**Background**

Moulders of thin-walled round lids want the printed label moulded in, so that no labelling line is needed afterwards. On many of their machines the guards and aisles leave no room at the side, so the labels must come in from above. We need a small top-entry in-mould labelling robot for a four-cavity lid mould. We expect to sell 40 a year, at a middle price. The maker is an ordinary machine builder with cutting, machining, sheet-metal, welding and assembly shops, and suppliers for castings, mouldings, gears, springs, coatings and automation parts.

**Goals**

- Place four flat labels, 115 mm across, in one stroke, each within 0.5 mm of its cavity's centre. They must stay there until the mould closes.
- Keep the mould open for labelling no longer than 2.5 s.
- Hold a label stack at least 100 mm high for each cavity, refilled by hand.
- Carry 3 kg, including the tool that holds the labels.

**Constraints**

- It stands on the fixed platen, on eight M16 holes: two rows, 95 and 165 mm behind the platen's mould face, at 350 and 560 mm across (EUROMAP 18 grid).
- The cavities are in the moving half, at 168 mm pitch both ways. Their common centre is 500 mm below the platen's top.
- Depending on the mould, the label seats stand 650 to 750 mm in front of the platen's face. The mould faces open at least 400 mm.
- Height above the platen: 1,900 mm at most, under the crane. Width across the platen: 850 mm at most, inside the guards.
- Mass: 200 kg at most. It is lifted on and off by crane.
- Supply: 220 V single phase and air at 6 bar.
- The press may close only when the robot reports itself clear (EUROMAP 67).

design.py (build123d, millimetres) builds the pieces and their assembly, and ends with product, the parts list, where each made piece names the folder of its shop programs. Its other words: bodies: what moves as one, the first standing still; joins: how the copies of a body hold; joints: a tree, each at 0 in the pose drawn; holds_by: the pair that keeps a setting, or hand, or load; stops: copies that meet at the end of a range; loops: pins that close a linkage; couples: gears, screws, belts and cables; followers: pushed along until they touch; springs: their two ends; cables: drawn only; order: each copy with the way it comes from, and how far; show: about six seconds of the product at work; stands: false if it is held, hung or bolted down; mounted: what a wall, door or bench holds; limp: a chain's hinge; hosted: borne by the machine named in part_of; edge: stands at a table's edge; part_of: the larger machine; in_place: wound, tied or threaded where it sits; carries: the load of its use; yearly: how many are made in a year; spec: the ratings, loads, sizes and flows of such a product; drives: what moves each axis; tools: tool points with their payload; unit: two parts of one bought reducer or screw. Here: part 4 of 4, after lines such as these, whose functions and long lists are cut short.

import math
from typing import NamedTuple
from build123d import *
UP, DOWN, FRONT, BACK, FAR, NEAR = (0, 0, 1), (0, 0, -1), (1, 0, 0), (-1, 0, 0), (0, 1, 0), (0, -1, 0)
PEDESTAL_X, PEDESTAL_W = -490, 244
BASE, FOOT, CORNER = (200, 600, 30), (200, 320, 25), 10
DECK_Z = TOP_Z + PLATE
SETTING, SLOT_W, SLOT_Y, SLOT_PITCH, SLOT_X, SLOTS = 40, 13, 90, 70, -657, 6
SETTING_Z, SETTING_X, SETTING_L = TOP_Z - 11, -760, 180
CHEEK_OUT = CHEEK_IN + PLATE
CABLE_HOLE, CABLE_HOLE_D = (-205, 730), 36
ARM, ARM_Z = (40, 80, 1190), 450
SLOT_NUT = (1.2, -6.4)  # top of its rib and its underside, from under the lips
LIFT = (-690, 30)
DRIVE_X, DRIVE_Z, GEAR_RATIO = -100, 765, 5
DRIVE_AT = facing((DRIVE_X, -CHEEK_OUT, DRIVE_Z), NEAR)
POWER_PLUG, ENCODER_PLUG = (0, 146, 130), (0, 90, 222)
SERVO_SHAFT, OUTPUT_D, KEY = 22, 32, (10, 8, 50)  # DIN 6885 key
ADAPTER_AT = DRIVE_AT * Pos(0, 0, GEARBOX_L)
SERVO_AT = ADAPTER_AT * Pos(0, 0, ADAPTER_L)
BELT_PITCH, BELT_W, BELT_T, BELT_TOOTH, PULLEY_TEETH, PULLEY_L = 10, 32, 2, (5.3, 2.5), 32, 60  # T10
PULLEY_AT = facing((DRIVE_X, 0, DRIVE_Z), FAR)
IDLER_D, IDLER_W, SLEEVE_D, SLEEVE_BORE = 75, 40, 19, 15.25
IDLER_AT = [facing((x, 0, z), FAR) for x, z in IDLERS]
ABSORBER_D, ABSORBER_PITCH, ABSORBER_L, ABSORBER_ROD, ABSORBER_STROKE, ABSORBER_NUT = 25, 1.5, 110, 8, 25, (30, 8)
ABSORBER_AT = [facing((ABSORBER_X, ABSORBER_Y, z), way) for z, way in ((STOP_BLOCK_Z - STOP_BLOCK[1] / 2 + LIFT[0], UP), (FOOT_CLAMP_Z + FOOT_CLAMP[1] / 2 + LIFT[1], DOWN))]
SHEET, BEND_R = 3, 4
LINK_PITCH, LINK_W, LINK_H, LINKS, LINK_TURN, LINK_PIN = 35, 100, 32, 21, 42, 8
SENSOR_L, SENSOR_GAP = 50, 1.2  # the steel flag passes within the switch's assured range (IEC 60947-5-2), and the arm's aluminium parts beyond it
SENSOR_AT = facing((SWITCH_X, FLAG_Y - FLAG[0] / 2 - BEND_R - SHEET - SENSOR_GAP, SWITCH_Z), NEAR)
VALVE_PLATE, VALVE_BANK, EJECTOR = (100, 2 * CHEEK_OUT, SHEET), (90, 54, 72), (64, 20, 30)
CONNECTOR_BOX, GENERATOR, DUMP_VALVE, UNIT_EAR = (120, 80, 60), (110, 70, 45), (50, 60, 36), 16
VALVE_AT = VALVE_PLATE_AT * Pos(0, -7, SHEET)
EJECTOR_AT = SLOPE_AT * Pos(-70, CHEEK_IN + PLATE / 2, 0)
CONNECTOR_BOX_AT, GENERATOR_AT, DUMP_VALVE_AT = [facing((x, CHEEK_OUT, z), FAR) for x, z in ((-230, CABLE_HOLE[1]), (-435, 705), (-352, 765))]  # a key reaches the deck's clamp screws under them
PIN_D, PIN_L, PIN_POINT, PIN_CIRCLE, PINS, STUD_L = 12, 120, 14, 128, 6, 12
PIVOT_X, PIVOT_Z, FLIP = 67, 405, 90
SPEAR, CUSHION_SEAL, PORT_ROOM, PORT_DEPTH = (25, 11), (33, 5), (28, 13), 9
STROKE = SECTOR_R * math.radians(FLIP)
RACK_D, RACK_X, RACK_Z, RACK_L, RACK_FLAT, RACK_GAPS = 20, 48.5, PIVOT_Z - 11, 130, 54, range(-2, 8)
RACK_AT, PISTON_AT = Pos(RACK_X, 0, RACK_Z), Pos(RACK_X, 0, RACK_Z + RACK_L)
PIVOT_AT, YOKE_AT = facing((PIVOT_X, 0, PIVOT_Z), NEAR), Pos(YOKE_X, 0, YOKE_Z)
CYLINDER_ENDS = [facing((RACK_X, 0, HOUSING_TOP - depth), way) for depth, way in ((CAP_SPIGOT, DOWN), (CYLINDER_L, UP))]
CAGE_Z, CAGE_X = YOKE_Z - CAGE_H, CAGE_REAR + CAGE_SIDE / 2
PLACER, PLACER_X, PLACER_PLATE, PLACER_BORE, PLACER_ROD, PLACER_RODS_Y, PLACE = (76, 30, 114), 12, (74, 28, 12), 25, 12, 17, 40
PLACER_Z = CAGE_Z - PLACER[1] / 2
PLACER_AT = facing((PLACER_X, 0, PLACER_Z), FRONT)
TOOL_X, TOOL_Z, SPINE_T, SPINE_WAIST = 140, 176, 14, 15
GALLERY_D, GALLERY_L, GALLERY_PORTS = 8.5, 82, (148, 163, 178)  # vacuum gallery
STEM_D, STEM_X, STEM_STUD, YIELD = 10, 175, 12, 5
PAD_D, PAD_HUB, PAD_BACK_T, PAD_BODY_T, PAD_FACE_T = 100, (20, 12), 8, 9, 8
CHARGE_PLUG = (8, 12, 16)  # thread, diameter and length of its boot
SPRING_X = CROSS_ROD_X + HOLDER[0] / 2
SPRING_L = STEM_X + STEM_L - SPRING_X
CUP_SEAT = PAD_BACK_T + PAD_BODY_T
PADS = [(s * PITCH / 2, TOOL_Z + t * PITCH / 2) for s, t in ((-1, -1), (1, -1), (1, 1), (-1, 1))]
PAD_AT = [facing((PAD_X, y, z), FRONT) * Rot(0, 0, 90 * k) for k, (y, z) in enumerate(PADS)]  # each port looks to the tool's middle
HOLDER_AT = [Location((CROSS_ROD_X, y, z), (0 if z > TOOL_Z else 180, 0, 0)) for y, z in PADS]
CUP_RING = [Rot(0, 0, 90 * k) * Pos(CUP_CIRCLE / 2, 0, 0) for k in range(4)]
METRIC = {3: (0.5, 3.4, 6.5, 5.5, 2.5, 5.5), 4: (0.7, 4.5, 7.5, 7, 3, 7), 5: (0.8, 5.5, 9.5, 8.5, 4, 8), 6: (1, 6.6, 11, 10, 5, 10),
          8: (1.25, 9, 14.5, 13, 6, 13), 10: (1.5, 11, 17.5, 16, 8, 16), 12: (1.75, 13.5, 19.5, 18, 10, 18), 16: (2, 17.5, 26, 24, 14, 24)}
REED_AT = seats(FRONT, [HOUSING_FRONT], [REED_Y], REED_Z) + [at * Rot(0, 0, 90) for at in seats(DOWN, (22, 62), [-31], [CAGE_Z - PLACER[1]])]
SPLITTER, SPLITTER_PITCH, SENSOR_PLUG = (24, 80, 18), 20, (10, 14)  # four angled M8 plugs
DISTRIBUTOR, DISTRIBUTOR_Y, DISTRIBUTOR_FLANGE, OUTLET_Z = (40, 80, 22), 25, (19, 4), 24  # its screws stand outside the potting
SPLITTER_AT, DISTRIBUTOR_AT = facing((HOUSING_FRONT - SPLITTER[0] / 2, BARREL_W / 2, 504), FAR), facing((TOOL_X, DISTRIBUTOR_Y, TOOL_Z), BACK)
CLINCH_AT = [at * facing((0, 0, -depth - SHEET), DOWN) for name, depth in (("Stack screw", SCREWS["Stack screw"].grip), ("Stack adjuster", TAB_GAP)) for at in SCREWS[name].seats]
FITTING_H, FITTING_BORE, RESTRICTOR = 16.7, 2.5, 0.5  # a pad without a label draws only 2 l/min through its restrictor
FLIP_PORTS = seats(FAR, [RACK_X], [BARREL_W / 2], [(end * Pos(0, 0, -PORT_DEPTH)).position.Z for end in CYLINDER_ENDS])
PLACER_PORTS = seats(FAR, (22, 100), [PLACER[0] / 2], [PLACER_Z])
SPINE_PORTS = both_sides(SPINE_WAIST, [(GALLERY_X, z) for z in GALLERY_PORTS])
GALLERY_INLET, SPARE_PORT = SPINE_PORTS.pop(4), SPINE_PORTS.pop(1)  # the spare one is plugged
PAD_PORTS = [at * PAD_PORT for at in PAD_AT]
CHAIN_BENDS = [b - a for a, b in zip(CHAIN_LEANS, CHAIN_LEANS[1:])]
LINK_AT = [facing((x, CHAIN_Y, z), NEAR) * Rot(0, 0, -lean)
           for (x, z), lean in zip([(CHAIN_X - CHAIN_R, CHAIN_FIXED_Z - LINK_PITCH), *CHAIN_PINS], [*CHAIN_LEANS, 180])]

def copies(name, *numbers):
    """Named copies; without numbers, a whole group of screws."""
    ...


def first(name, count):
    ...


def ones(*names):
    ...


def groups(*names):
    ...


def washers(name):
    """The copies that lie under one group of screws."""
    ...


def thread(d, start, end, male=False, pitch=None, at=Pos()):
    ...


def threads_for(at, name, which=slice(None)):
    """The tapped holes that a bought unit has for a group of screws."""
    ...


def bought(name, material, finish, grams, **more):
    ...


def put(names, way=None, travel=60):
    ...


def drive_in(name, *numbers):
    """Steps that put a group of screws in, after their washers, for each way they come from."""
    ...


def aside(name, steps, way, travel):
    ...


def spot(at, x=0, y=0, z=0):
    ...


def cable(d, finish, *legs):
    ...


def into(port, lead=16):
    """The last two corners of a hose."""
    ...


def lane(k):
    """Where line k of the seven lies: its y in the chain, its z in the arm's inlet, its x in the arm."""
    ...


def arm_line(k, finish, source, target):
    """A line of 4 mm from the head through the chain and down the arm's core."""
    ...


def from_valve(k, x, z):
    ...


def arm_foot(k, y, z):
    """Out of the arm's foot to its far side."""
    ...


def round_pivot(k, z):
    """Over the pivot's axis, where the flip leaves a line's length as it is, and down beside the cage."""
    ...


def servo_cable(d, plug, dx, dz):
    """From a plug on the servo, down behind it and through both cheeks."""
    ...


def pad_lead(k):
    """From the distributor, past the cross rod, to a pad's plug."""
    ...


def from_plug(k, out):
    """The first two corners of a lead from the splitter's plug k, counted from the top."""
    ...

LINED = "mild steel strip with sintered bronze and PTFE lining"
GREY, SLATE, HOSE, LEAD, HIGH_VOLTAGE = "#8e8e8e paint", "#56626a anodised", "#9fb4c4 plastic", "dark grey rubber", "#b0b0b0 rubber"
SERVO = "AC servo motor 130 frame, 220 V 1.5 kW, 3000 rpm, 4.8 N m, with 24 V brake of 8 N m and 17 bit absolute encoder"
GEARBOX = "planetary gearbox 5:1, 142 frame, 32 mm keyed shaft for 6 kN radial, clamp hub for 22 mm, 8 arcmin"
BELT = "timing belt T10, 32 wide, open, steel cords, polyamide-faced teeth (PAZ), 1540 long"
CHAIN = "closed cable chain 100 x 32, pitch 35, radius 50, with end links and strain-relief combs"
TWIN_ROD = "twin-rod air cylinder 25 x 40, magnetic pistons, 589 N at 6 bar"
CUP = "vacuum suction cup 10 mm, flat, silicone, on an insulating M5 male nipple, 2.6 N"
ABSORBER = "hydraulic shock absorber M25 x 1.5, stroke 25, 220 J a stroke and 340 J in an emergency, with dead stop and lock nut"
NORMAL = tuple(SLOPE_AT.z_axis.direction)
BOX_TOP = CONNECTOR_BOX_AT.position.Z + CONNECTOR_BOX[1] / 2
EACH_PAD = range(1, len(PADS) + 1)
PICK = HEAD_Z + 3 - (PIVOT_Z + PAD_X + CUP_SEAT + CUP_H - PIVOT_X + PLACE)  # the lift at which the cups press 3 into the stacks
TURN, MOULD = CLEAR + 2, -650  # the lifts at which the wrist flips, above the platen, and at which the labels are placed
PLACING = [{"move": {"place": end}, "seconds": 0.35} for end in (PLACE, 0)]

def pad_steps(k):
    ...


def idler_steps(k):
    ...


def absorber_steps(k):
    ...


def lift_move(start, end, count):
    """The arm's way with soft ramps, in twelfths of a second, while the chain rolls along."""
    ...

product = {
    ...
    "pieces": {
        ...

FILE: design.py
        "Large slot nut": bought("T-slot nut for profile, slot 8, M8, with sprung ball, steel", "mild steel", "zinc steel", 12, threads=[thread(8, *SLOT_NUT)]),
        "Small slot nut": bought("T-slot nut for profile, slot 8, M6, with sprung ball, steel", "mild steel", "zinc steel", 13, threads=[thread(6, *SLOT_NUT)]),
        "Gearbox case": bought(GEARBOX, "steel", "#f070f0 paint", 10700, threads=threads_for(DRIVE_AT, "Adapter screw")),
        "Gearbox input": bought(GEARBOX, "steel", "steel", 500),
        "Gearbox output": bought(GEARBOX, "steel", "steel", 2100, threads=threads_for(PULLEY_AT, "Draw screw")),
        "Motor adapter": bought("adapter flange, 142 frame to 130 frame", "aluminium", "#a0f0cc paint", 950, threads=threads_for(ADAPTER_AT, "Servo screw")),
        "Servo case": bought(SERVO, "aluminium", "#b4b4b4 paint", 2300),
        "Encoder cover": bought(SERVO, "aluminium", "#b4b4b4 paint", 300),
        "Servo stator": bought(SERVO, "steel", "copper", 2700),
        "Servo rotor": bought(SERVO, "steel", "steel", 2100),
        "Servo brake": bought(SERVO, "steel", "black steel", 900),
        "Servo encoder": bought(SERVO, "plastic", "black plastic", 90),
        "Servo bearing": bought(SERVO, "bearing steel", "steel", 130),
        "Key": bought("parallel key DIN6885 B {} x {} x {}".format(*KEY), "steel C45", "steel", 31),
        "Pulley": bought("timing pulley T10, 32 teeth, 32 mm belt, bore 32, keyway", "aluminium", "aluminium", 720),
        "Belt run": bought(BELT, "rubber", "#c4c4c8 rubber", 210, flexible=True),
        "Belt omega": bought(BELT, "rubber", "#c4c4c8 rubber", 30, flexible=True),
        "Chain link": bought(CHAIN, "PA6", "#707070 plastic", 50),
        "Chain fixed end": bought(CHAIN, "PA6", "#b4b4b4 plastic", 60, threads=threads_for(LINK_AT[0], "Fixed end screw")),
        "Chain moving end": bought(CHAIN, "PA6", "#707070 plastic", 50, threads=threads_for(LINK_AT[-1], "Moving end screw")),
        "Arm clear switch": bought("inductive proximity sensor M8 x 1, range 2 mm, 24 V PNP", "stainless steel", "nickel", 16, threads=[thread(8, 2, 49, male=True, pitch=1)]),
        "Valve bank": bought("bank of three 5/3 solenoid valves, centre exhausted, 24 V 1 W, with filter regulator, second regulator, pressure switch, flow controls and a double pilot check valve",
                             "aluminium", "#b4b4b4 paint", 850, threads=threads_for(VALVE_AT, "Valve screw")),
        "Dump valve": bought("3/2 dump and soft-start solenoid valve G1/4, spring return, 24 V 2 W, with silencer", "aluminium", "#b4b4b4 paint", 250),
        "Ejector": bought("vacuum ejector 12 l/min with blow-off port, filter and vacuum sensor 24 V", "plastic", "#a0a0a0 plastic", 60),
        "Connector box": bought("connector box with keyed sockets for servo power 30 A, encoder, signals and air, and an earth stud", "aluminium", GREY, 650),
        "Charging generator": bought("static charging generator 24 V in, 20 kV 0.4 mA out", "plastic", "dark grey plastic", 500),
        "Sensor splitter": bought("sensor splitter, four M8 sockets with angled plugs, moulded-on cable with a free end", "plastic", "black plastic", 55),
        "Charge distributor": bought("potted high-voltage distributor, one to four, 30 kV, 100 MOhm in each outlet, leads potted in", "plastic", "light grey plastic", 110),
        "Charge plug": bought("insulated high-voltage plug M8 with sprung pin, 30 kV", "PTFE", "white plastic", 5, threads=[thread(CHARGE_PLUG[0], PAD_BACK_T - 2, CUP_SEAT - 0.5, male=True)]),
        "Reed switch": bought("magnetic cylinder sensor 24 V", "plastic", "black plastic", 2),
        "Shock absorber": bought(ABSORBER, "steel", "black steel", 270, threads=[thread(ABSORBER_D, 0, -ABSORBER_L, male=True, pitch=ABSORBER_PITCH)]),
        "Absorber rod": bought(ABSORBER, "hardened steel", "steel", 27),
        "Absorber nut": bought(ABSORBER, "steel", "black steel", 20, threads=[thread(ABSORBER_D, 0, ABSORBER_NUT[1], pitch=ABSORBER_PITCH)]),
        "Rod bush": bought("sintered bronze bush 20 x 28 x 20", "sintered bronze", "bronze", 40),
        "Pivot bush": bought("flanged composite bush 15 x 17 x 12, flange 23", LINED, "tin-plated steel", 5.9),
        "Cable bush": bought("flanged rubber cable bush for a 36 mm hole, bore 30, 20 long", "rubber", "black rubber", 9),
        "Inlet grommet": bought("oval rubber grommet for a 56 x 12 slot", "rubber", "black rubber", 3),
        "Placing cylinder": bought(TWIN_ROD, "aluminium", "aluminium", 560, threads=[
            *threads_for(PLACER_AT, "Cylinder screw"), *threads_for(PLACER_AT, "Reed switch screw", slice(2, 4)), *[thread(5, 0, -7, at=PLACER_AT.inverse() * port) for port in PLACER_PORTS]]),
        "Placing rods": bought(TWIN_ROD, "aluminium", "aluminium", 260, threads=threads_for(PLACER_AT, "Tool screw")),
        "Fitting": bought("push-in pneumatic fitting M5, 4 mm tube, straight, 10 bar", "brass", "nickel", 5, threads=[thread(5, 0, -4, male=True)]),
        "Restrictor fitting": bought("push-in pneumatic fitting M5, 4 mm tube, straight, with 0.5 mm orifice", "brass", "nickel", 5, threads=[thread(5, 0, -4, male=True)]),
        "Pad fitting": bought("insulating push-in pneumatic fitting M5, 4 mm tube, straight, all plastic", "PP", "light grey plastic", 1.2, threads=[thread(5, 0, -4, male=True)]),
        "Port plug": bought("hexagon blanking plug M5 with seal", "brass", "nickel", 3, threads=[thread(5, 0, -4, male=True)]),
        "Stem bush": bought("wrapped composite bush 10 x 12 x 10", LINED, "tin-plated steel", 2.6),
        "Cup fitting": bought(CUP, "acetal (POM)", "#eee030 plastic", 0.35, threads=[thread(5, 0, -4.5, male=True)]),
        "Cup": bought(CUP, "silicone", "#eee030 rubber", 0.22, flexible=True),
    },
    "bodies": {
        "pedestal": ["Base plate-1"],
        "setting screw": ["Setting screw-1", *first("Setting nut", 2)],
        "head": [
            *ones("Deck", "Setting bracket", "Rear wing", "Near wing", "Far wing", "Near cheek", "Far cheek", "Gearbox case", "Motor adapter", "Servo case", "Encoder cover", "Servo stator",
                  "Servo brake", "Servo encoder", "Absorber holder", "Belt omega", "Chain guide", "Chain fixed end", "Switch bracket", "Arm clear switch", "Lock nut",
                  "Valve plate", "Valve bank", "Ejector", "Connector box", "Charging generator", "Dump valve", "Magazine frame"),
            *first("Magazine dowel", 2), *first("Shock absorber", 2), *first("Absorber nut", 2),
            *first("Lifting eye", 4), *first("Cheek dowel", 4), *first("Cheek spacer", 4), *first("Carriage", 4), *first("Carriage shim", 4), *first("Cable bush", 2), "Lock nut-4",
            *first("Clinch nut", 20), *first("Adjuster nut", 8), *washers("Eye screw"), *washers("Tray screw"), *washers("Stack screw"), *first("Idler axle", 2), *first("Idler sleeve", 4),
            *first("Idler bearing inner", 4), *first("Servo bearing", 2), *first("Tray", 2), *first("Stack plate", 4), *first("Guide pin", 4 * PINS),
            *groups("Setting bracket screw", "Wing screw", "Eye screw", "Cheek screw", "Spacer screw", "Axle screw", "Carriage screw", "Gearbox screw", "Adapter screw", "Servo screw",
                    "Absorber holder screw", "Guide screw", "Fixed end screw", "Switch bracket screw", "Valve plate screw", "Valve screw", "Ejector screw", "Unit screw", "Magazine screw",
                    "Tray screw", "Stack screw", "Stack adjuster", "Tray adjuster")],
        "rotor": ones("Servo rotor", "Gearbox input"),
        "pulley": ones("Gearbox output", "Key", "Pulley", "End washer", "Draw screw"),
        **{f"absorber {k}": [f"Absorber rod-{k}"] for k in (1, 2)},
        **{f"idler {k}": [f"Idler-{k}", *copies("Idler bearing outer", 2 * k - 1, 2 * k)] for k in (1, 2)},
        "arm": [
            *ones("Arm", "Inlet grommet", "Belt saddle", "Belt run", "Tension slider", "Tension anchor", "Top clamp", "Toothed plate", "Foot clamp", "Chain bracket", "Chain moving end", "Flag",
                  "Stop block", "Wrist mount", "Wrist housing", "Gear cover", "Cap dowel", "Cap seal", "Rack guide", "Rack guide dowel", "Rod seal", "Rod bush", "Sensor splitter"),
            *first("Rail", 2), *first("Rail nut bar", 2), *first("Standoff", 4), *first("Large slot nut", 8), *first("Small slot nut", 14), *first("Arm dowel", 4), *washers("Mount screw"),
            *[copy for name in ("Mount dowel", "Pivot bush", "Stop button", "Cushion seal", "Cushion needle", "Reed switch", "Reed switch screw", "Fitting") for copy in first(name, 2)],
            *groups("Rail screw", "Saddle screw", "Top clamp screw", "Tensioner screw", "Tension screw", "Foot clamp screw", "Stop block screw", "Bracket screw", "Moving end screw", "Flag screw",
                    "Mount screw", "Housing screw", "Cap screw", "Gear cover screw", "Splitter screw")],
        "piston": ones("Rack", "Piston", "Piston seal", "Piston band", "Piston magnet", "Piston screw"),
        "wrist": [
            *ones("Yoke", "Sector", "Pivot shaft", "Cross pin", "Cage head", "Cage foot", "Cage front", "Placing cylinder"),
            *first("Spring pin", 2), *first("Stop screw", 2), *first("Yoke dowel", 2), *first("Cylinder dowel", 2), *first("Cage side", 2), *copies("Lock nut", 2, 3),
            *copies("Reed switch", 3, 4), *copies("Reed switch screw", 3, 4), *copies("Fitting", 3, 4), *groups("Yoke screw", "Cage side screw", "Cage front screw", "Cylinder screw")],
        "tool": [
            *ones("Placing rods", "Spine", "Rod block", "Upright rod", "Charge distributor", "Port plug"), "Fitting-5", *first("Restrictor fitting", 4),
            *first("Tool dowel", 2), *first("Cross block", 2), *first("Cross rod", 2), *first("Pad holder", 4), *first("Stem bush", 8), *first("Pad spring", 4),
            *groups("Tool screw", "Rod block screw", "Cross block screw", "Cross rod set screw", "Upright set screw", "Gallery plug", "Holder screw", "Stem screw", "Distributor screw")],
        **{f"pad {k}": [
            *[f"{name}-{k}" for name in ("Pad stem", "Pad back", "Pad body", "Pad face", "Electrode", "Inner pad seal", "Outer pad seal", "Charge plug", "Pad fitting")],
            *copies("Pad screw", 2 * k - 1, 2 * k), *[f"{name}-{4 * k - n}" for name in ("Cup", "Cup fitting", "Rim screw") for n in range(4)]] for k in EACH_PAD},
        **{f"link {n}": [f"Chain link-{n}"] for n in range(1, LINKS + 1)},
    },
    "joins": [
        *[[f"Cheek dowel-{k}", "Near cheek-1" if k < 3 else "Far cheek-1", "press"] for k in range(1, 5)],
        *[[f"Idler bearing outer-{k}", f"Idler-{(k + 1) // 2}", "press"] for k in range(1, 5)],
        *[[copy, seat, "press"] for name, count, seat in (
            ("Guide dowel", 2, "Top plate-1"), ("Magazine dowel", 2, "Deck-1"), ("Arm dowel", 4, "Arm-1"), ("Mount dowel", 2, "Wrist mount-1"), ("Cap dowel", 1, "Wrist housing-1"),
            ("Rack guide dowel", 1, "Wrist housing-1"), ("Yoke dowel", 2, "Yoke-1"), ("Cylinder dowel", 1, "Cage foot-1")) for copy in first(name, count)],
        ["Gearbox input-1", "Servo rotor-1", "clamp"],
        *[[copy, "Wrist housing-1", "press"] for copy in (*first("Pivot bush", 2), *first("Stop button", 2), "Rack guide-1", "Rod bush-1", "Cushion seal-2")],
        ["Cushion seal-1", "Wrist mount-1", "press"],
        ["Belt run-1", "Top clamp-1", "clamp"],
        ["Belt run-1", "Foot clamp-1", "clamp"],
        ["Piston magnet-1", "Piston-1", "glue"],
        ["Piston-1", "Rack-1", "glue"],  # anaerobic compound on the face keeps the air from passing along the screw
        *[[f"{name}-{k}", f"Pad body-{k}", "glue"] for name in ("Electrode", "Pad face") for k in EACH_PAD],  # epoxy shuts the electrode in, and conductive glue bonds it to the face
        *[[f"Clinch nut-{k}", "Tray-2" if at.position.Y > 0 else "Tray-1", "press"] for k, at in enumerate(CLINCH_AT, 1)],
        ["Cable bush-1", "Near cheek-1", "press"],
        ["Cable bush-2", "Far cheek-1", "press"],
        ["Inlet grommet-1", "Arm-1", "snap"],
        *[[copy, "Pivot shaft-1", "press"] for copy in ("Cross pin-1", *first("Spring pin", 2))],
        *[[copy, "Yoke-1", "press"] for copy in first("Spring pin", 2)],
        ["Tool dowel-1", "Spine-1", "press"],  # the second dowels of tool and cylinder stand in the cylinder's own holes, shut in by their blind slots
        *[[f"Stem bush-{k}", f"Pad holder-{(k + 1) // 2}", "press"] for k in range(1, 9)],
        *[[f"Pad holder-{k}", f"Cross rod-{(k + 1) // 2}", "clamp"] for k in EACH_PAD],
    ],
    "joints": [
        {"name": "setting", "type": "slide", "on": "pedestal", "moves": "head", "at": [PEDESTAL_X, 0, DECK_Z], "axis": FRONT, "range": [-SETTING, 0],
         "holds_by": ["Large washer-1", "Deck-1"]},
        {"name": "setting screw", "type": "hinge", "on": "head", "moves": "setting screw", "at": [SETTING_X, 0, SETTING_Z], "axis": FRONT, "range": [-360 * SETTING / METRIC[12][0], 0]},
        {"name": "lift", "type": "slide", "on": "head", "moves": "arm", "at": [0, 0, DRIVE_Z], "axis": UP, "range": LIFT},
        *[{"name": f"absorber {k}", "type": "slide", "on": "head", "moves": f"absorber {k}", "at": spot(at), "axis": tuple(at.z_axis.direction), "range": [-ABSORBER_STROKE, 0]}
          for k, at in enumerate(ABSORBER_AT, 1)],
        {"name": "pulley", "type": "hinge", "on": "head", "moves": "pulley", "at": [DRIVE_X, 0, DRIVE_Z], "axis": FAR},
        {"name": "rotor", "type": "hinge", "on": "head", "moves": "rotor", "at": spot(SERVO_AT), "axis": FAR},
        *[{"name": f"idler {k}", "type": "hinge", "on": "head", "moves": f"idler {k}", "at": spot(at), "axis": FAR} for k, at in enumerate(IDLER_AT, 1)],
        {"name": "flip", "type": "hinge", "on": "arm", "moves": "wrist", "at": spot(PIVOT_AT), "axis": NEAR, "range": [0, FLIP]},
        {"name": "piston", "type": "slide", "on": "arm", "moves": "piston", "at": spot(PISTON_AT), "axis": DOWN, "range": [0, STROKE]},
        {"name": "place", "type": "slide", "on": "wrist", "moves": "tool", "at": [TOOL_X, 0, PLACER_Z], "axis": FRONT, "range": [0, PLACE]},
        *[{"name": f"pad {k}", "type": "slide", "on": "tool", "moves": f"pad {k}", "at": spot(at), "axis": FRONT, "range": [-YIELD, 0]} for k, at in enumerate(HOLDER_AT, 1)],
        *[{"name": f"chain {n + 1}", "type": "hinge", "on": f"link {n}" if n else "head", "moves": f"link {n + 1}", "at": spot(LINK_AT[n + 1]), "axis": FAR,
           "range": [-bend - 0.01, LINK_TURN - bend], "limp": True} for n, bend in enumerate(CHAIN_BENDS)],
    ],
    "loops": [{"between": [f"link {LINKS}", "arm"], "at": spot(LINK_AT[-1]), "axis": FAR}],
    "stops": [
        *[{"joint": "setting", "at": end, "between": ["Deck-1", "Deck clamp screw-1"]} for end in (-SETTING, 0)],
        {"joint": "lift", "at": LIFT[0], "between": ["Stop block-1", "Shock absorber-1"]},
        {"joint": "lift", "at": LIFT[1], "between": ["Foot clamp-1", "Shock absorber-2"]},
        *[{"joint": f"absorber {k}", "at": end, "between": [f"Absorber rod-{k}", f"Shock absorber-{k}"]} for k in (1, 2) for end in (-ABSORBER_STROKE, 0)],
        *[{"joint": "flip", "at": end, "between": [f"Stop screw-{k}", f"Stop button-{k}"]} for k, end in ((1, 0), (2, FLIP))],
        *[{"joint": "place", "at": end, "between": ["Placing rods-1", "Placing cylinder-1"]} for end in (0, PLACE)],
        *[{"joint": f"pad {k}", "at": 0, "between": [f"Pad stem-{k}", f"Stem screw-{k}"]} for k in EACH_PAD],
        *[{"joint": f"pad {k}", "at": -YIELD, "between": [f"Pad back-{k}", f"Pad holder-{k}"]} for k in EACH_PAD],
    ],
    "followers": [{"joint": f"absorber {k}", "between": [f"Absorber rod-{k}", striker], "toward": 1} for k, striker in ((1, "Stop block-1"), (2, "Foot clamp-1"))],
    "couples": [
        {"follows": "setting", "drive": "setting screw", "ratio": METRIC[12][0] / 360, "between": ["Nut block-1", "Setting screw-1"]},
        *[{"follows": f"idler {k}", "drive": "lift", "ratio": -360 / (math.pi * IDLER_D), "between": [f"Idler-{k}", "Belt run-1"], "friction": True} for k in (1, 2)],
        {"follows": "pulley", "drive": "lift", "ratio": 360 / (PULLEY_TEETH * BELT_PITCH), "between": ["Pulley-1", "Belt run-1"]},
        {"follows": "rotor", "drive": "pulley", "ratio": GEAR_RATIO, "between": ["Gearbox input-1", "Gearbox output-1"], "unit": True},
        {"follows": "flip", "drive": "piston", "ratio": FLIP / STROKE, "between": ["Sector-1", "Rack-1"]},
    ],
    "springs": [{"copy": f"Pad spring-{k}", "from": ["tool", [SPRING_X, y, z]], "to": [f"pad {k}", [SPRING_X + SPRING_L, y, z]]} for k, (y, z) in enumerate(PADS, 1)],
    "drives": [
        # 4.8 and 14.3 N m through 5:1 at 95% on the pulley's radius
        {"joint": "lift", "by": ["Servo stator-1", "Servo rotor-1"], "rated": 445, "peak": 1330, "speed": 3200, "brake": True},
        # The flip: 6 bar on the 50 mm piston less 10% for seals and guides, which gives 22.3 N m and 180 degrees a second at the sector; each cushion takes the swing's 1.5 J
        {"joint": "piston", "by": ["Wrist housing-1", "Piston-1"], "rated": 1060, "peak": 1060, "speed": 66},
        # 2 bar from the second regulator on two 25 mm pistons
        {"joint": "place", "by": ["Placing cylinder-1", "Placing rods-1"], "rated": 190, "peak": 190, "speed": 300},
    ],
    "carries": [{"on": first("Tray", 2), "newtons": 40}],  # four full stacks
    "tools": [{"on": "Placing rods-1", "at": [TOOL_X, 0, PLACER_Z], "payload_kg": 3}],
    # Supply rails, from the separate cabinet (220 V, 16 A breaker; 3 A fuse on each 24 V rail) to the connector box
    #   220 V three-phase from the servo amplifier, 9 A rated and 27 A peak: servo stator, by the power cable (4 x 1.5 mm2 with earth).
    #   24 V 0.8 A from the amplifier's brake output through the safety relay: servo brake, by two more cores of the power cable.
    #   5 V 0.2 A from the amplifier: encoder, by the encoder cable.
    #   24 V 2 A from the PLC's supply: six valve coils (outputs) and the pressure switch (input), by the valve cable; the charging generator (output) and the dump valve
    #     (safety relay), by their own cables; the vacuum sensor and the arm-clear switch (inputs), by their leads; four cylinder sensors (inputs), by the sensor cable and its splitter.
    #   20 kV 0.4 mA from the charging generator: four electrodes, by the charging lead and its distributor; it returns through the earthed mould.
    #   Air at 6 bar: dump valve, then the valve bank, and from it the wrist piston, the placing cylinder, and the ejector's nozzle or its blow-off.
    #   Earth: the connector box's stud earths head and pedestal, a core of the sensor cable the arm, and the charging lead's screen the tool.
    # The stop buttons and guard doors of cell and press (EUROMAP 67) open the safety relay. It kills the generator and all coils at once: the valves centre and the dump valve
    #   vents, so flip and placing stroke lose their drive, and the double pilot check valve, which has a hand release, holds the wrist where it is. The servo brakes at
    #   peak torque, and then its torque is cut and the brake falls in. The air comes back softly, and nothing moves until a coil is called.
    # The amplifier's travel limits slow the arm so that it can always stop short of the shock absorbers.
    # The press gets "mould area free" only while both the arm-clear switch and the encoder find the lift above CLEAR; the arm dips to PICK with the wrist up and the mould shut.
    # The lines are drawn up the arm and through the chain by their free ends, and are made off at the head.
    "cables": [
        servo_cable(9, POWER_PLUG, 0, 8),
        servo_cable(6, ENCODER_PLUG, -9, -2),
        cable(3, LEAD, "head", spot(SENSOR_AT, z=SENSOR_L), spot(SENSOR_AT, z=SENSOR_L + 13), spot(SENSOR_AT, -24, -85, SENSOR_L + 5), (0, -CHEEK_OUT - 3, DRIVE_Z - 74), (CABLE_HOLE[0] + 8, -CHEEK_OUT - 3, DRIVE_Z - 74),
              *[(CABLE_HOLE[0] + 8, y, CABLE_HOLE[1] - 6) for y in (-CHEEK_OUT - 18, CHEEK_OUT)]),
        cable(8, HOSE, "head", (-276, 94, BOX_TOP), (-276, 94, BOX_TOP + 56), *[spot(DUMP_VALVE_AT, 14, -DUMP_VALVE[1] / 2 - up, 18) for up in (31, 0)]),
        cable(8, HOSE, "head", *[spot(DUMP_VALVE_AT, -12, -DUMP_VALVE[1] / 2 - up, 18) for up in (0, 16)], spot(VALVE_AT, -34, 101, 22), spot(VALVE_AT, -34, VALVE_BANK[1] / 2, 22)),
        cable(4, LEAD, "head", spot(DUMP_VALVE_AT, DUMP_VALVE[0] / 2, 10, 26), spot(CONNECTOR_BOX_AT, -CONNECTOR_BOX[0] / 2, -25, 26)),
        cable(5, LEAD, "head", (-266, 105, BOX_TOP), (-266, 105, BOX_TOP + 22), spot(VALVE_AT, -34, 112, 56), spot(VALVE_AT, -34, VALVE_BANK[1] / 2, 56)),
        *[cable(4, HOSE, "head", spot(VALVE_AT, 36, VALVE_BANK[1] / 2, z - SHEET), spot(VALVE_AT, 36, 73 + y, z - SHEET), spot(EJECTOR_AT, -EJECTOR[0] / 2, y, z)) for y, z in ((4, 17), (-4, 12))],
        cable(3, LEAD, "head", spot(EJECTOR_AT, 24, EJECTOR[1] / 2, 22), spot(EJECTOR_AT, 24, 26, 22), (-224, 92, BOX_TOP)),
        cable(4, LEAD, "head", *[spot(GENERATOR_AT, GENERATOR[0] / 2 + x, 25, 25) for x in (0, 25)], *[spot(CONNECTOR_BOX_AT, -CONNECTOR_BOX[0] / 2 - x, 25, 25) for x in (25, 0)]),
        arm_line(0, HIGH_VOLTAGE, [spot(GENERATOR_AT, 40, -GENERATOR[1] / 2, lane(0)[0] - CHEEK_OUT)],
                 [*round_pivot(0, TOOL_Z + OUTLET_Z), (PIVOT_X - 16, DISTRIBUTOR_Y - 10, TOOL_Z + OUTLET_Z), "tool", spot(DISTRIBUTOR_AT, -10, -OUTLET_Z, DISTRIBUTOR[2])]),
        arm_line(1, HOSE, [spot(EJECTOR_AT, 0, y, 10) for y in (EJECTOR[1] / 2, lane(1)[0] - EJECTOR_AT.position.Y)],
                 [*round_pivot(1, GALLERY_PORTS[1]), "tool", *into(GALLERY_INLET, 20)]),
        *[arm_line(k, HOSE, from_valve(k, x, 30), [*round_pivot(k, CAGE_Z + 70), (port.position.X, 70, CAGE_Z + 20), *into(port, 15.3)]) for k, x, port in ((2, -16, PLACER_PORTS[1]), (3, -4, PLACER_PORTS[0]))],
        arm_line(4, LEAD, [(-200, 128, BOX_TOP), (-200, 128, BOX_TOP + 8)], [*arm_foot(4, 38, PIVOT_Z), (40, 38, PIVOT_Z), *[spot(SPLITTER_AT, 0, SPLITTER[1] / 2 + down, 10) for down in (24, 0)]]),
        arm_line(5, HOSE, from_valve(5, 10, 30), [*arm_foot(5, 58, PIVOT_Z + 11), (lane(5)[2], 58, FLIP_PORTS[1].position.Z), *into(FLIP_PORTS[1])]),
        arm_line(6, HOSE, from_valve(6, 22, 30), [*arm_foot(6, 46, PIVOT_Z + 21), (RACK_X, 67, ARM_Z + 10), *into(FLIP_PORTS[0], 22)]),

        *[cable(2, LEAD, "arm", *from_plug(k, 27), spot(at, 0, -14, 15), spot(at, 0, -14, 6)) for k, at in zip((1, 0), REED_AT)],
        *[cable(2, LEAD, "arm", *from_plug(k, out), (PIVOT_X, y, PIVOT_Z), "wrist", (at.position.X + 14, y - 8, PLACER_Z - 25), spot(at, 0, -14, 15), spot(at, 0, -14, 6))
          for k, at, out, y in zip((2, 3), REED_AT[2:], (22, 16), (69, 66))],
        *[cable(4, HOSE, "tool", *into(SPINE_PORTS[n], 14)[::-1], spot(port, z=FITTING_H + 12), f"pad {k}", into(port)[1]) for k, n, port in zip(EACH_PAD, (0, 2, 3, 1), PAD_PORTS)],
        *[pad_lead(k) for k in EACH_PAD],
    ],
    "order": [
        put("Base plate-1"), *drive_in("Platen screw"),
        *aside("pedestal", [
            put("Near wall-1"), put(first("Pedestal bar", 5), FAR), put("Far wall-1", FAR), *drive_in("Bar screw"), put("Foot plate-1", DOWN), *drive_in("Wall screw"),
            put("Top plate-1", UP), *drive_in("Top plate screw"), put(first("Guide dowel", 2), UP), put("Nut block-1", BACK), *drive_in("Nut block screw")], UP, 60),
        *drive_in("Foot screw"),
        # The head is built lying down, and is stood on the pedestal only when belt, brake and stops hold the arm
        *aside("head", [
            put("Near cheek-1"), put(["Cable bush-1", *first("Carriage shim", 2), *first("Cheek spacer", 4)], FAR), *drive_in("Spacer screw", 1, 2, 3, 4), *idler_steps(1), *idler_steps(2), *drive_in("Axle screw", 1, 2),
            *aside("arm", [
                put("Arm-1"), put("Inlet grommet-1", FRONT), put(first("Rail nut bar", 2), UP, ARM[2] + 10), put("Rail-1", NEAR), put("Rail-2", FAR), *drive_in("Rail screw"),
                put([*first("Large slot nut", 8), *copies("Small slot nut", 11, 12, 13, 14)], UP, 350), put(first("Small slot nut", 10), DOWN, 380), put(first("Carriage", 4), DOWN, 520)], FAR, 140),
            *aside("far cheek", [
                put("Far cheek-1"), put(["Cable bush-2", *copies("Carriage shim", 3, 4)], NEAR),
                *aside("absorber holder", [put("Absorber holder-1"), *absorber_steps(1)], NEAR, 60), *drive_in("Absorber holder screw")], FAR, 60),
            *drive_in("Spacer screw", 5, 6, 7, 8), *drive_in("Axle screw", 3, 4), *drive_in("Carriage screw"),
            put(first("Cheek dowel", 4), DOWN), *aside("deck", [put("Deck-1"), *absorber_steps(2), put(first("Magazine dowel", 2), FRONT)], DOWN, 250), *drive_in("Cheek screw"),
            put("Setting bracket-1", DOWN), *drive_in("Setting bracket screw"),
            put(ones("Rear wing", "Near wing", "Far wing"), UP, 360), *drive_in("Wing screw"), put(first("Lifting eye", 4), UP), *drive_in("Eye screw"),
            *aside("gearbox", [
                put(ones("Gearbox case", "Gearbox input", "Gearbox output")), put("Key-1", DOWN), put("Pulley-1", FAR), put("End washer-1", FAR), *drive_in("Draw screw")], NEAR, 180),
            *drive_in("Gearbox screw"), put("Motor adapter-1", NEAR), *drive_in("Adapter screw"),
            put([*ones("Servo case", "Encoder cover", "Servo stator", "Servo rotor", "Servo brake", "Servo encoder"), *first("Servo bearing", 2)], NEAR, 80), *drive_in("Servo screw"),
            put("Belt saddle-1", UP), *drive_in("Saddle screw"), put(ones("Tension slider", "Tension anchor"), FRONT), *drive_in("Tensioner screw"),
            put(first("Arm dowel", 4), BACK), put("Toothed plate-1", BACK), {"put": ones("Belt run", "Belt omega"), "in_place": "threaded"},
            put(ones("Foot clamp", "Stop block"), BACK), *drive_in("Foot clamp screw"), *drive_in("Stop block screw"),
            put("Top clamp-1", FRONT), *drive_in("Top clamp screw"), *drive_in("Tension screw")], UP, 150),
        *drive_in("Deck clamp screw"), put(first("Setting nut", 1), DOWN), put("Setting nut-2", DOWN), *drive_in("Setting screw"),
        put("Flag-1", FRONT), *drive_in("Flag screw"),
        *aside("switch", [put("Arm clear switch-1"), put("Lock nut-4", NEAR), put("Switch bracket-1", NEAR), put("Lock nut-1", NEAR)], NEAR, 60), *drive_in("Switch bracket screw"),
        # The wrist is built lying on its far side, so that the sector rests in its room until the shaft is in
        *aside("wrist", [
            put("Wrist housing-1"), put("Pivot bush-1", NEAR), put("Pivot bush-2", FAR), put("Stop button-1", DOWN), put("Stop button-2", FRONT), put("Rack guide-1", UP, 170), put("Rack guide dowel-1", BACK),
            put("Rod seal-1", UP, 100), put("Rod bush-1", UP, 100), put("Cushion seal-2", UP, 70), put("Rack-1", DOWN, 160),  # the greased lead-in opens the seal in its gland, and the teeth never reach it
            *aside("piston", [put("Piston-1"), put(ones("Piston magnet", "Piston band"), DOWN), put("Piston seal-1", UP)], UP, 60), *drive_in("Piston screw"),
            put(ones("Cap seal", "Cap dowel"), UP), *aside("mount", [put("Wrist mount-1"), put("Cushion seal-1", DOWN), put(first("Mount dowel", 2), BACK)], UP, 60),
            *drive_in("Cap screw"), *drive_in("Housing screw"), put("Sector-1", FRONT),
            *aside("yoke", [put("Yoke-1"), put([*first("Stop screw", 2), *first("Yoke dowel", 2)], DOWN), put("Lock nut-2", DOWN), put("Lock nut-3", UP)], DOWN, 60),
            put("Pivot shaft-1", NEAR, 90), put(["Cross pin-1", *first("Spring pin", 2)], FRONT), put("Gear cover-1", FRONT), *drive_in("Gear cover screw"),
            put("Cage head-1", DOWN), *drive_in("Yoke screw"), put([*first("Fitting", 2), *first("Cushion needle", 2), "Sensor splitter-1"], FAR), put(first("Reed switch", 2), FRONT),
            *drive_in("Splitter screw"), *drive_in("Reed switch screw", 1, 2)], FRONT, 100),
        *drive_in("Mount screw"), put("Cage side-1", NEAR), put("Cage side-2", FAR), *drive_in("Cage side screw", 2, 4, 6, 8),
        *aside("placing cylinder", [
            put(ones("Placing cylinder", "Placing rods")), put("Cylinder dowel-2", UP), *aside("cage foot", [put("Cage foot-1"), put("Cylinder dowel-1", DOWN)], UP, 60),
            *drive_in("Cylinder screw"), put(copies("Fitting", 3, 4), FAR), put(copies("Reed switch", 3, 4), DOWN), *drive_in("Reed switch screw", 3, 4)], DOWN, 60),
        *drive_in("Cage side screw", 1, 3, 5, 7), put("Cage front-1", FRONT), *drive_in("Cage front screw"), put("Tool dowel-2", FRONT),
        *aside("spine", [
            put("Spine-1"), *drive_in("Gallery plug"), put("Tool dowel-1", BACK), put(first("Cross block", 2), FRONT), *drive_in("Cross block screw"),
            put("Rod block-1", FRONT), *drive_in("Rod block screw"), put("Upright rod-1", UP, 200), *drive_in("Upright set screw"),
            put(["Port plug-1", *first("Restrictor fitting", 2)], NEAR), put(["Fitting-5", *copies("Restrictor fitting", 3, 4)], FAR),
            put("Charge distributor-1", BACK), *drive_in("Distributor screw")], FRONT, 60),
        *drive_in("Tool screw"), put(first("Cross rod", 2), NEAR, 200), *drive_in("Cross rod set screw"),
        *[step for k in EACH_PAD for step in pad_steps(k)],
        put("Magazine frame-1", FRONT), *drive_in("Magazine screw"), put(copies("Adjuster nut", 5, 6), FAR), put(copies("Adjuster nut", 7, 8), NEAR), *drive_in("Tray adjuster"),
        *[step for k in (1, 2) for step in aside(f"tray {k}", [
            put(f"Tray-{k}"), put(copies("Clinch nut", *range(8 * k - 7, 8 * k + 1)), DOWN), put(f"Clinch nut-{16 + k}", FRONT), put(f"Clinch nut-{18 + k}", BACK),
            put(f"Adjuster nut-{k}", BACK), put(f"Adjuster nut-{k + 2}", FRONT),
            put(copies("Stack plate", 2 * k - 1, 2 * k), UP), *drive_in("Stack screw", *range(8 * k - 7, 8 * k + 1)), *drive_in("Stack adjuster", k, k + 2),
            put(copies("Guide pin", *range(2 * PINS * (k - 1) + 1, 2 * PINS * k + 1)), UP)], UP, 60)],
        *drive_in("Tray screw"),
        put("Chain guide-1", FAR), *drive_in("Guide screw"), put(first("Standoff", 4), FRONT), put("Chain bracket-1", FRONT), *drive_in("Bracket screw"),
        *[{"put": [link], "in_place": "threaded"} for link in ("Chain fixed end-1", *first("Chain link", LINKS), "Chain moving end-1")],
        *drive_in("Fixed end screw"), *drive_in("Moving end screw"),
        *aside("valves", [put("Valve plate-1"), put("Valve bank-1", NORMAL), *drive_in("Valve screw")], NORMAL, 60), *drive_in("Valve plate screw"),
        put("Ejector-1", NORMAL), *drive_in("Ejector screw"), put(ones("Connector box", "Charging generator", "Dump valve"), FAR), *drive_in("Unit screw"),
    ],
    # One cycle: turn the pads up, draw four labels, turn them to the mould, go down, place them, and come back
    "show": [
        *lift_move(0, TURN, 1), {"move": {"piston": STROKE}, "seconds": 0.7}, *lift_move(TURN, PICK, 3), *PLACING, *lift_move(PICK, TURN, 3),
        {"move": {"piston": 0}, "seconds": 0.7}, *lift_move(TURN, MOULD, 16), *PLACING, *lift_move(MOULD, 0, 16),
    ],
    "stands": False,
    "mounted": ["Base plate-1"],
    "edge": [1, 0, PEDESTAL_X + BASE[0] / 2 + CORNER],  # the platen's face: the arm goes down in front of it
    "part_of": "injection moulding machine",
    "spec": {
        "volts": 220,
        "watts": 1500,
        "grams": 150000,
        "flows": [
            {"of": "air", "bar": 6, "in": spot(FLIP_PORTS[0], z=8), "out": spot(CYLINDER_ENDS[0], z=2 - PORT_ROOM[1]), "bore": 1.5},
            {"of": "air", "bar": 6, "in": spot(FLIP_PORTS[1], z=8), "out": spot(PISTON_AT, 18, 0, -10), "bore": 2},
            {"of": "air", "bar": 0.6, "in": spot(GALLERY_INLET, z=8), "out": spot(SPINE_PORTS[0], z=8), "bore": RESTRICTOR},
            {"of": "air", "bar": 0.6, "in": spot(PAD_PORTS[0], z=8), "out": spot(PAD_AT[0] * CUP_RING[2], z=CUP_SEAT + 4), "bore": 1.5}],
    },
}
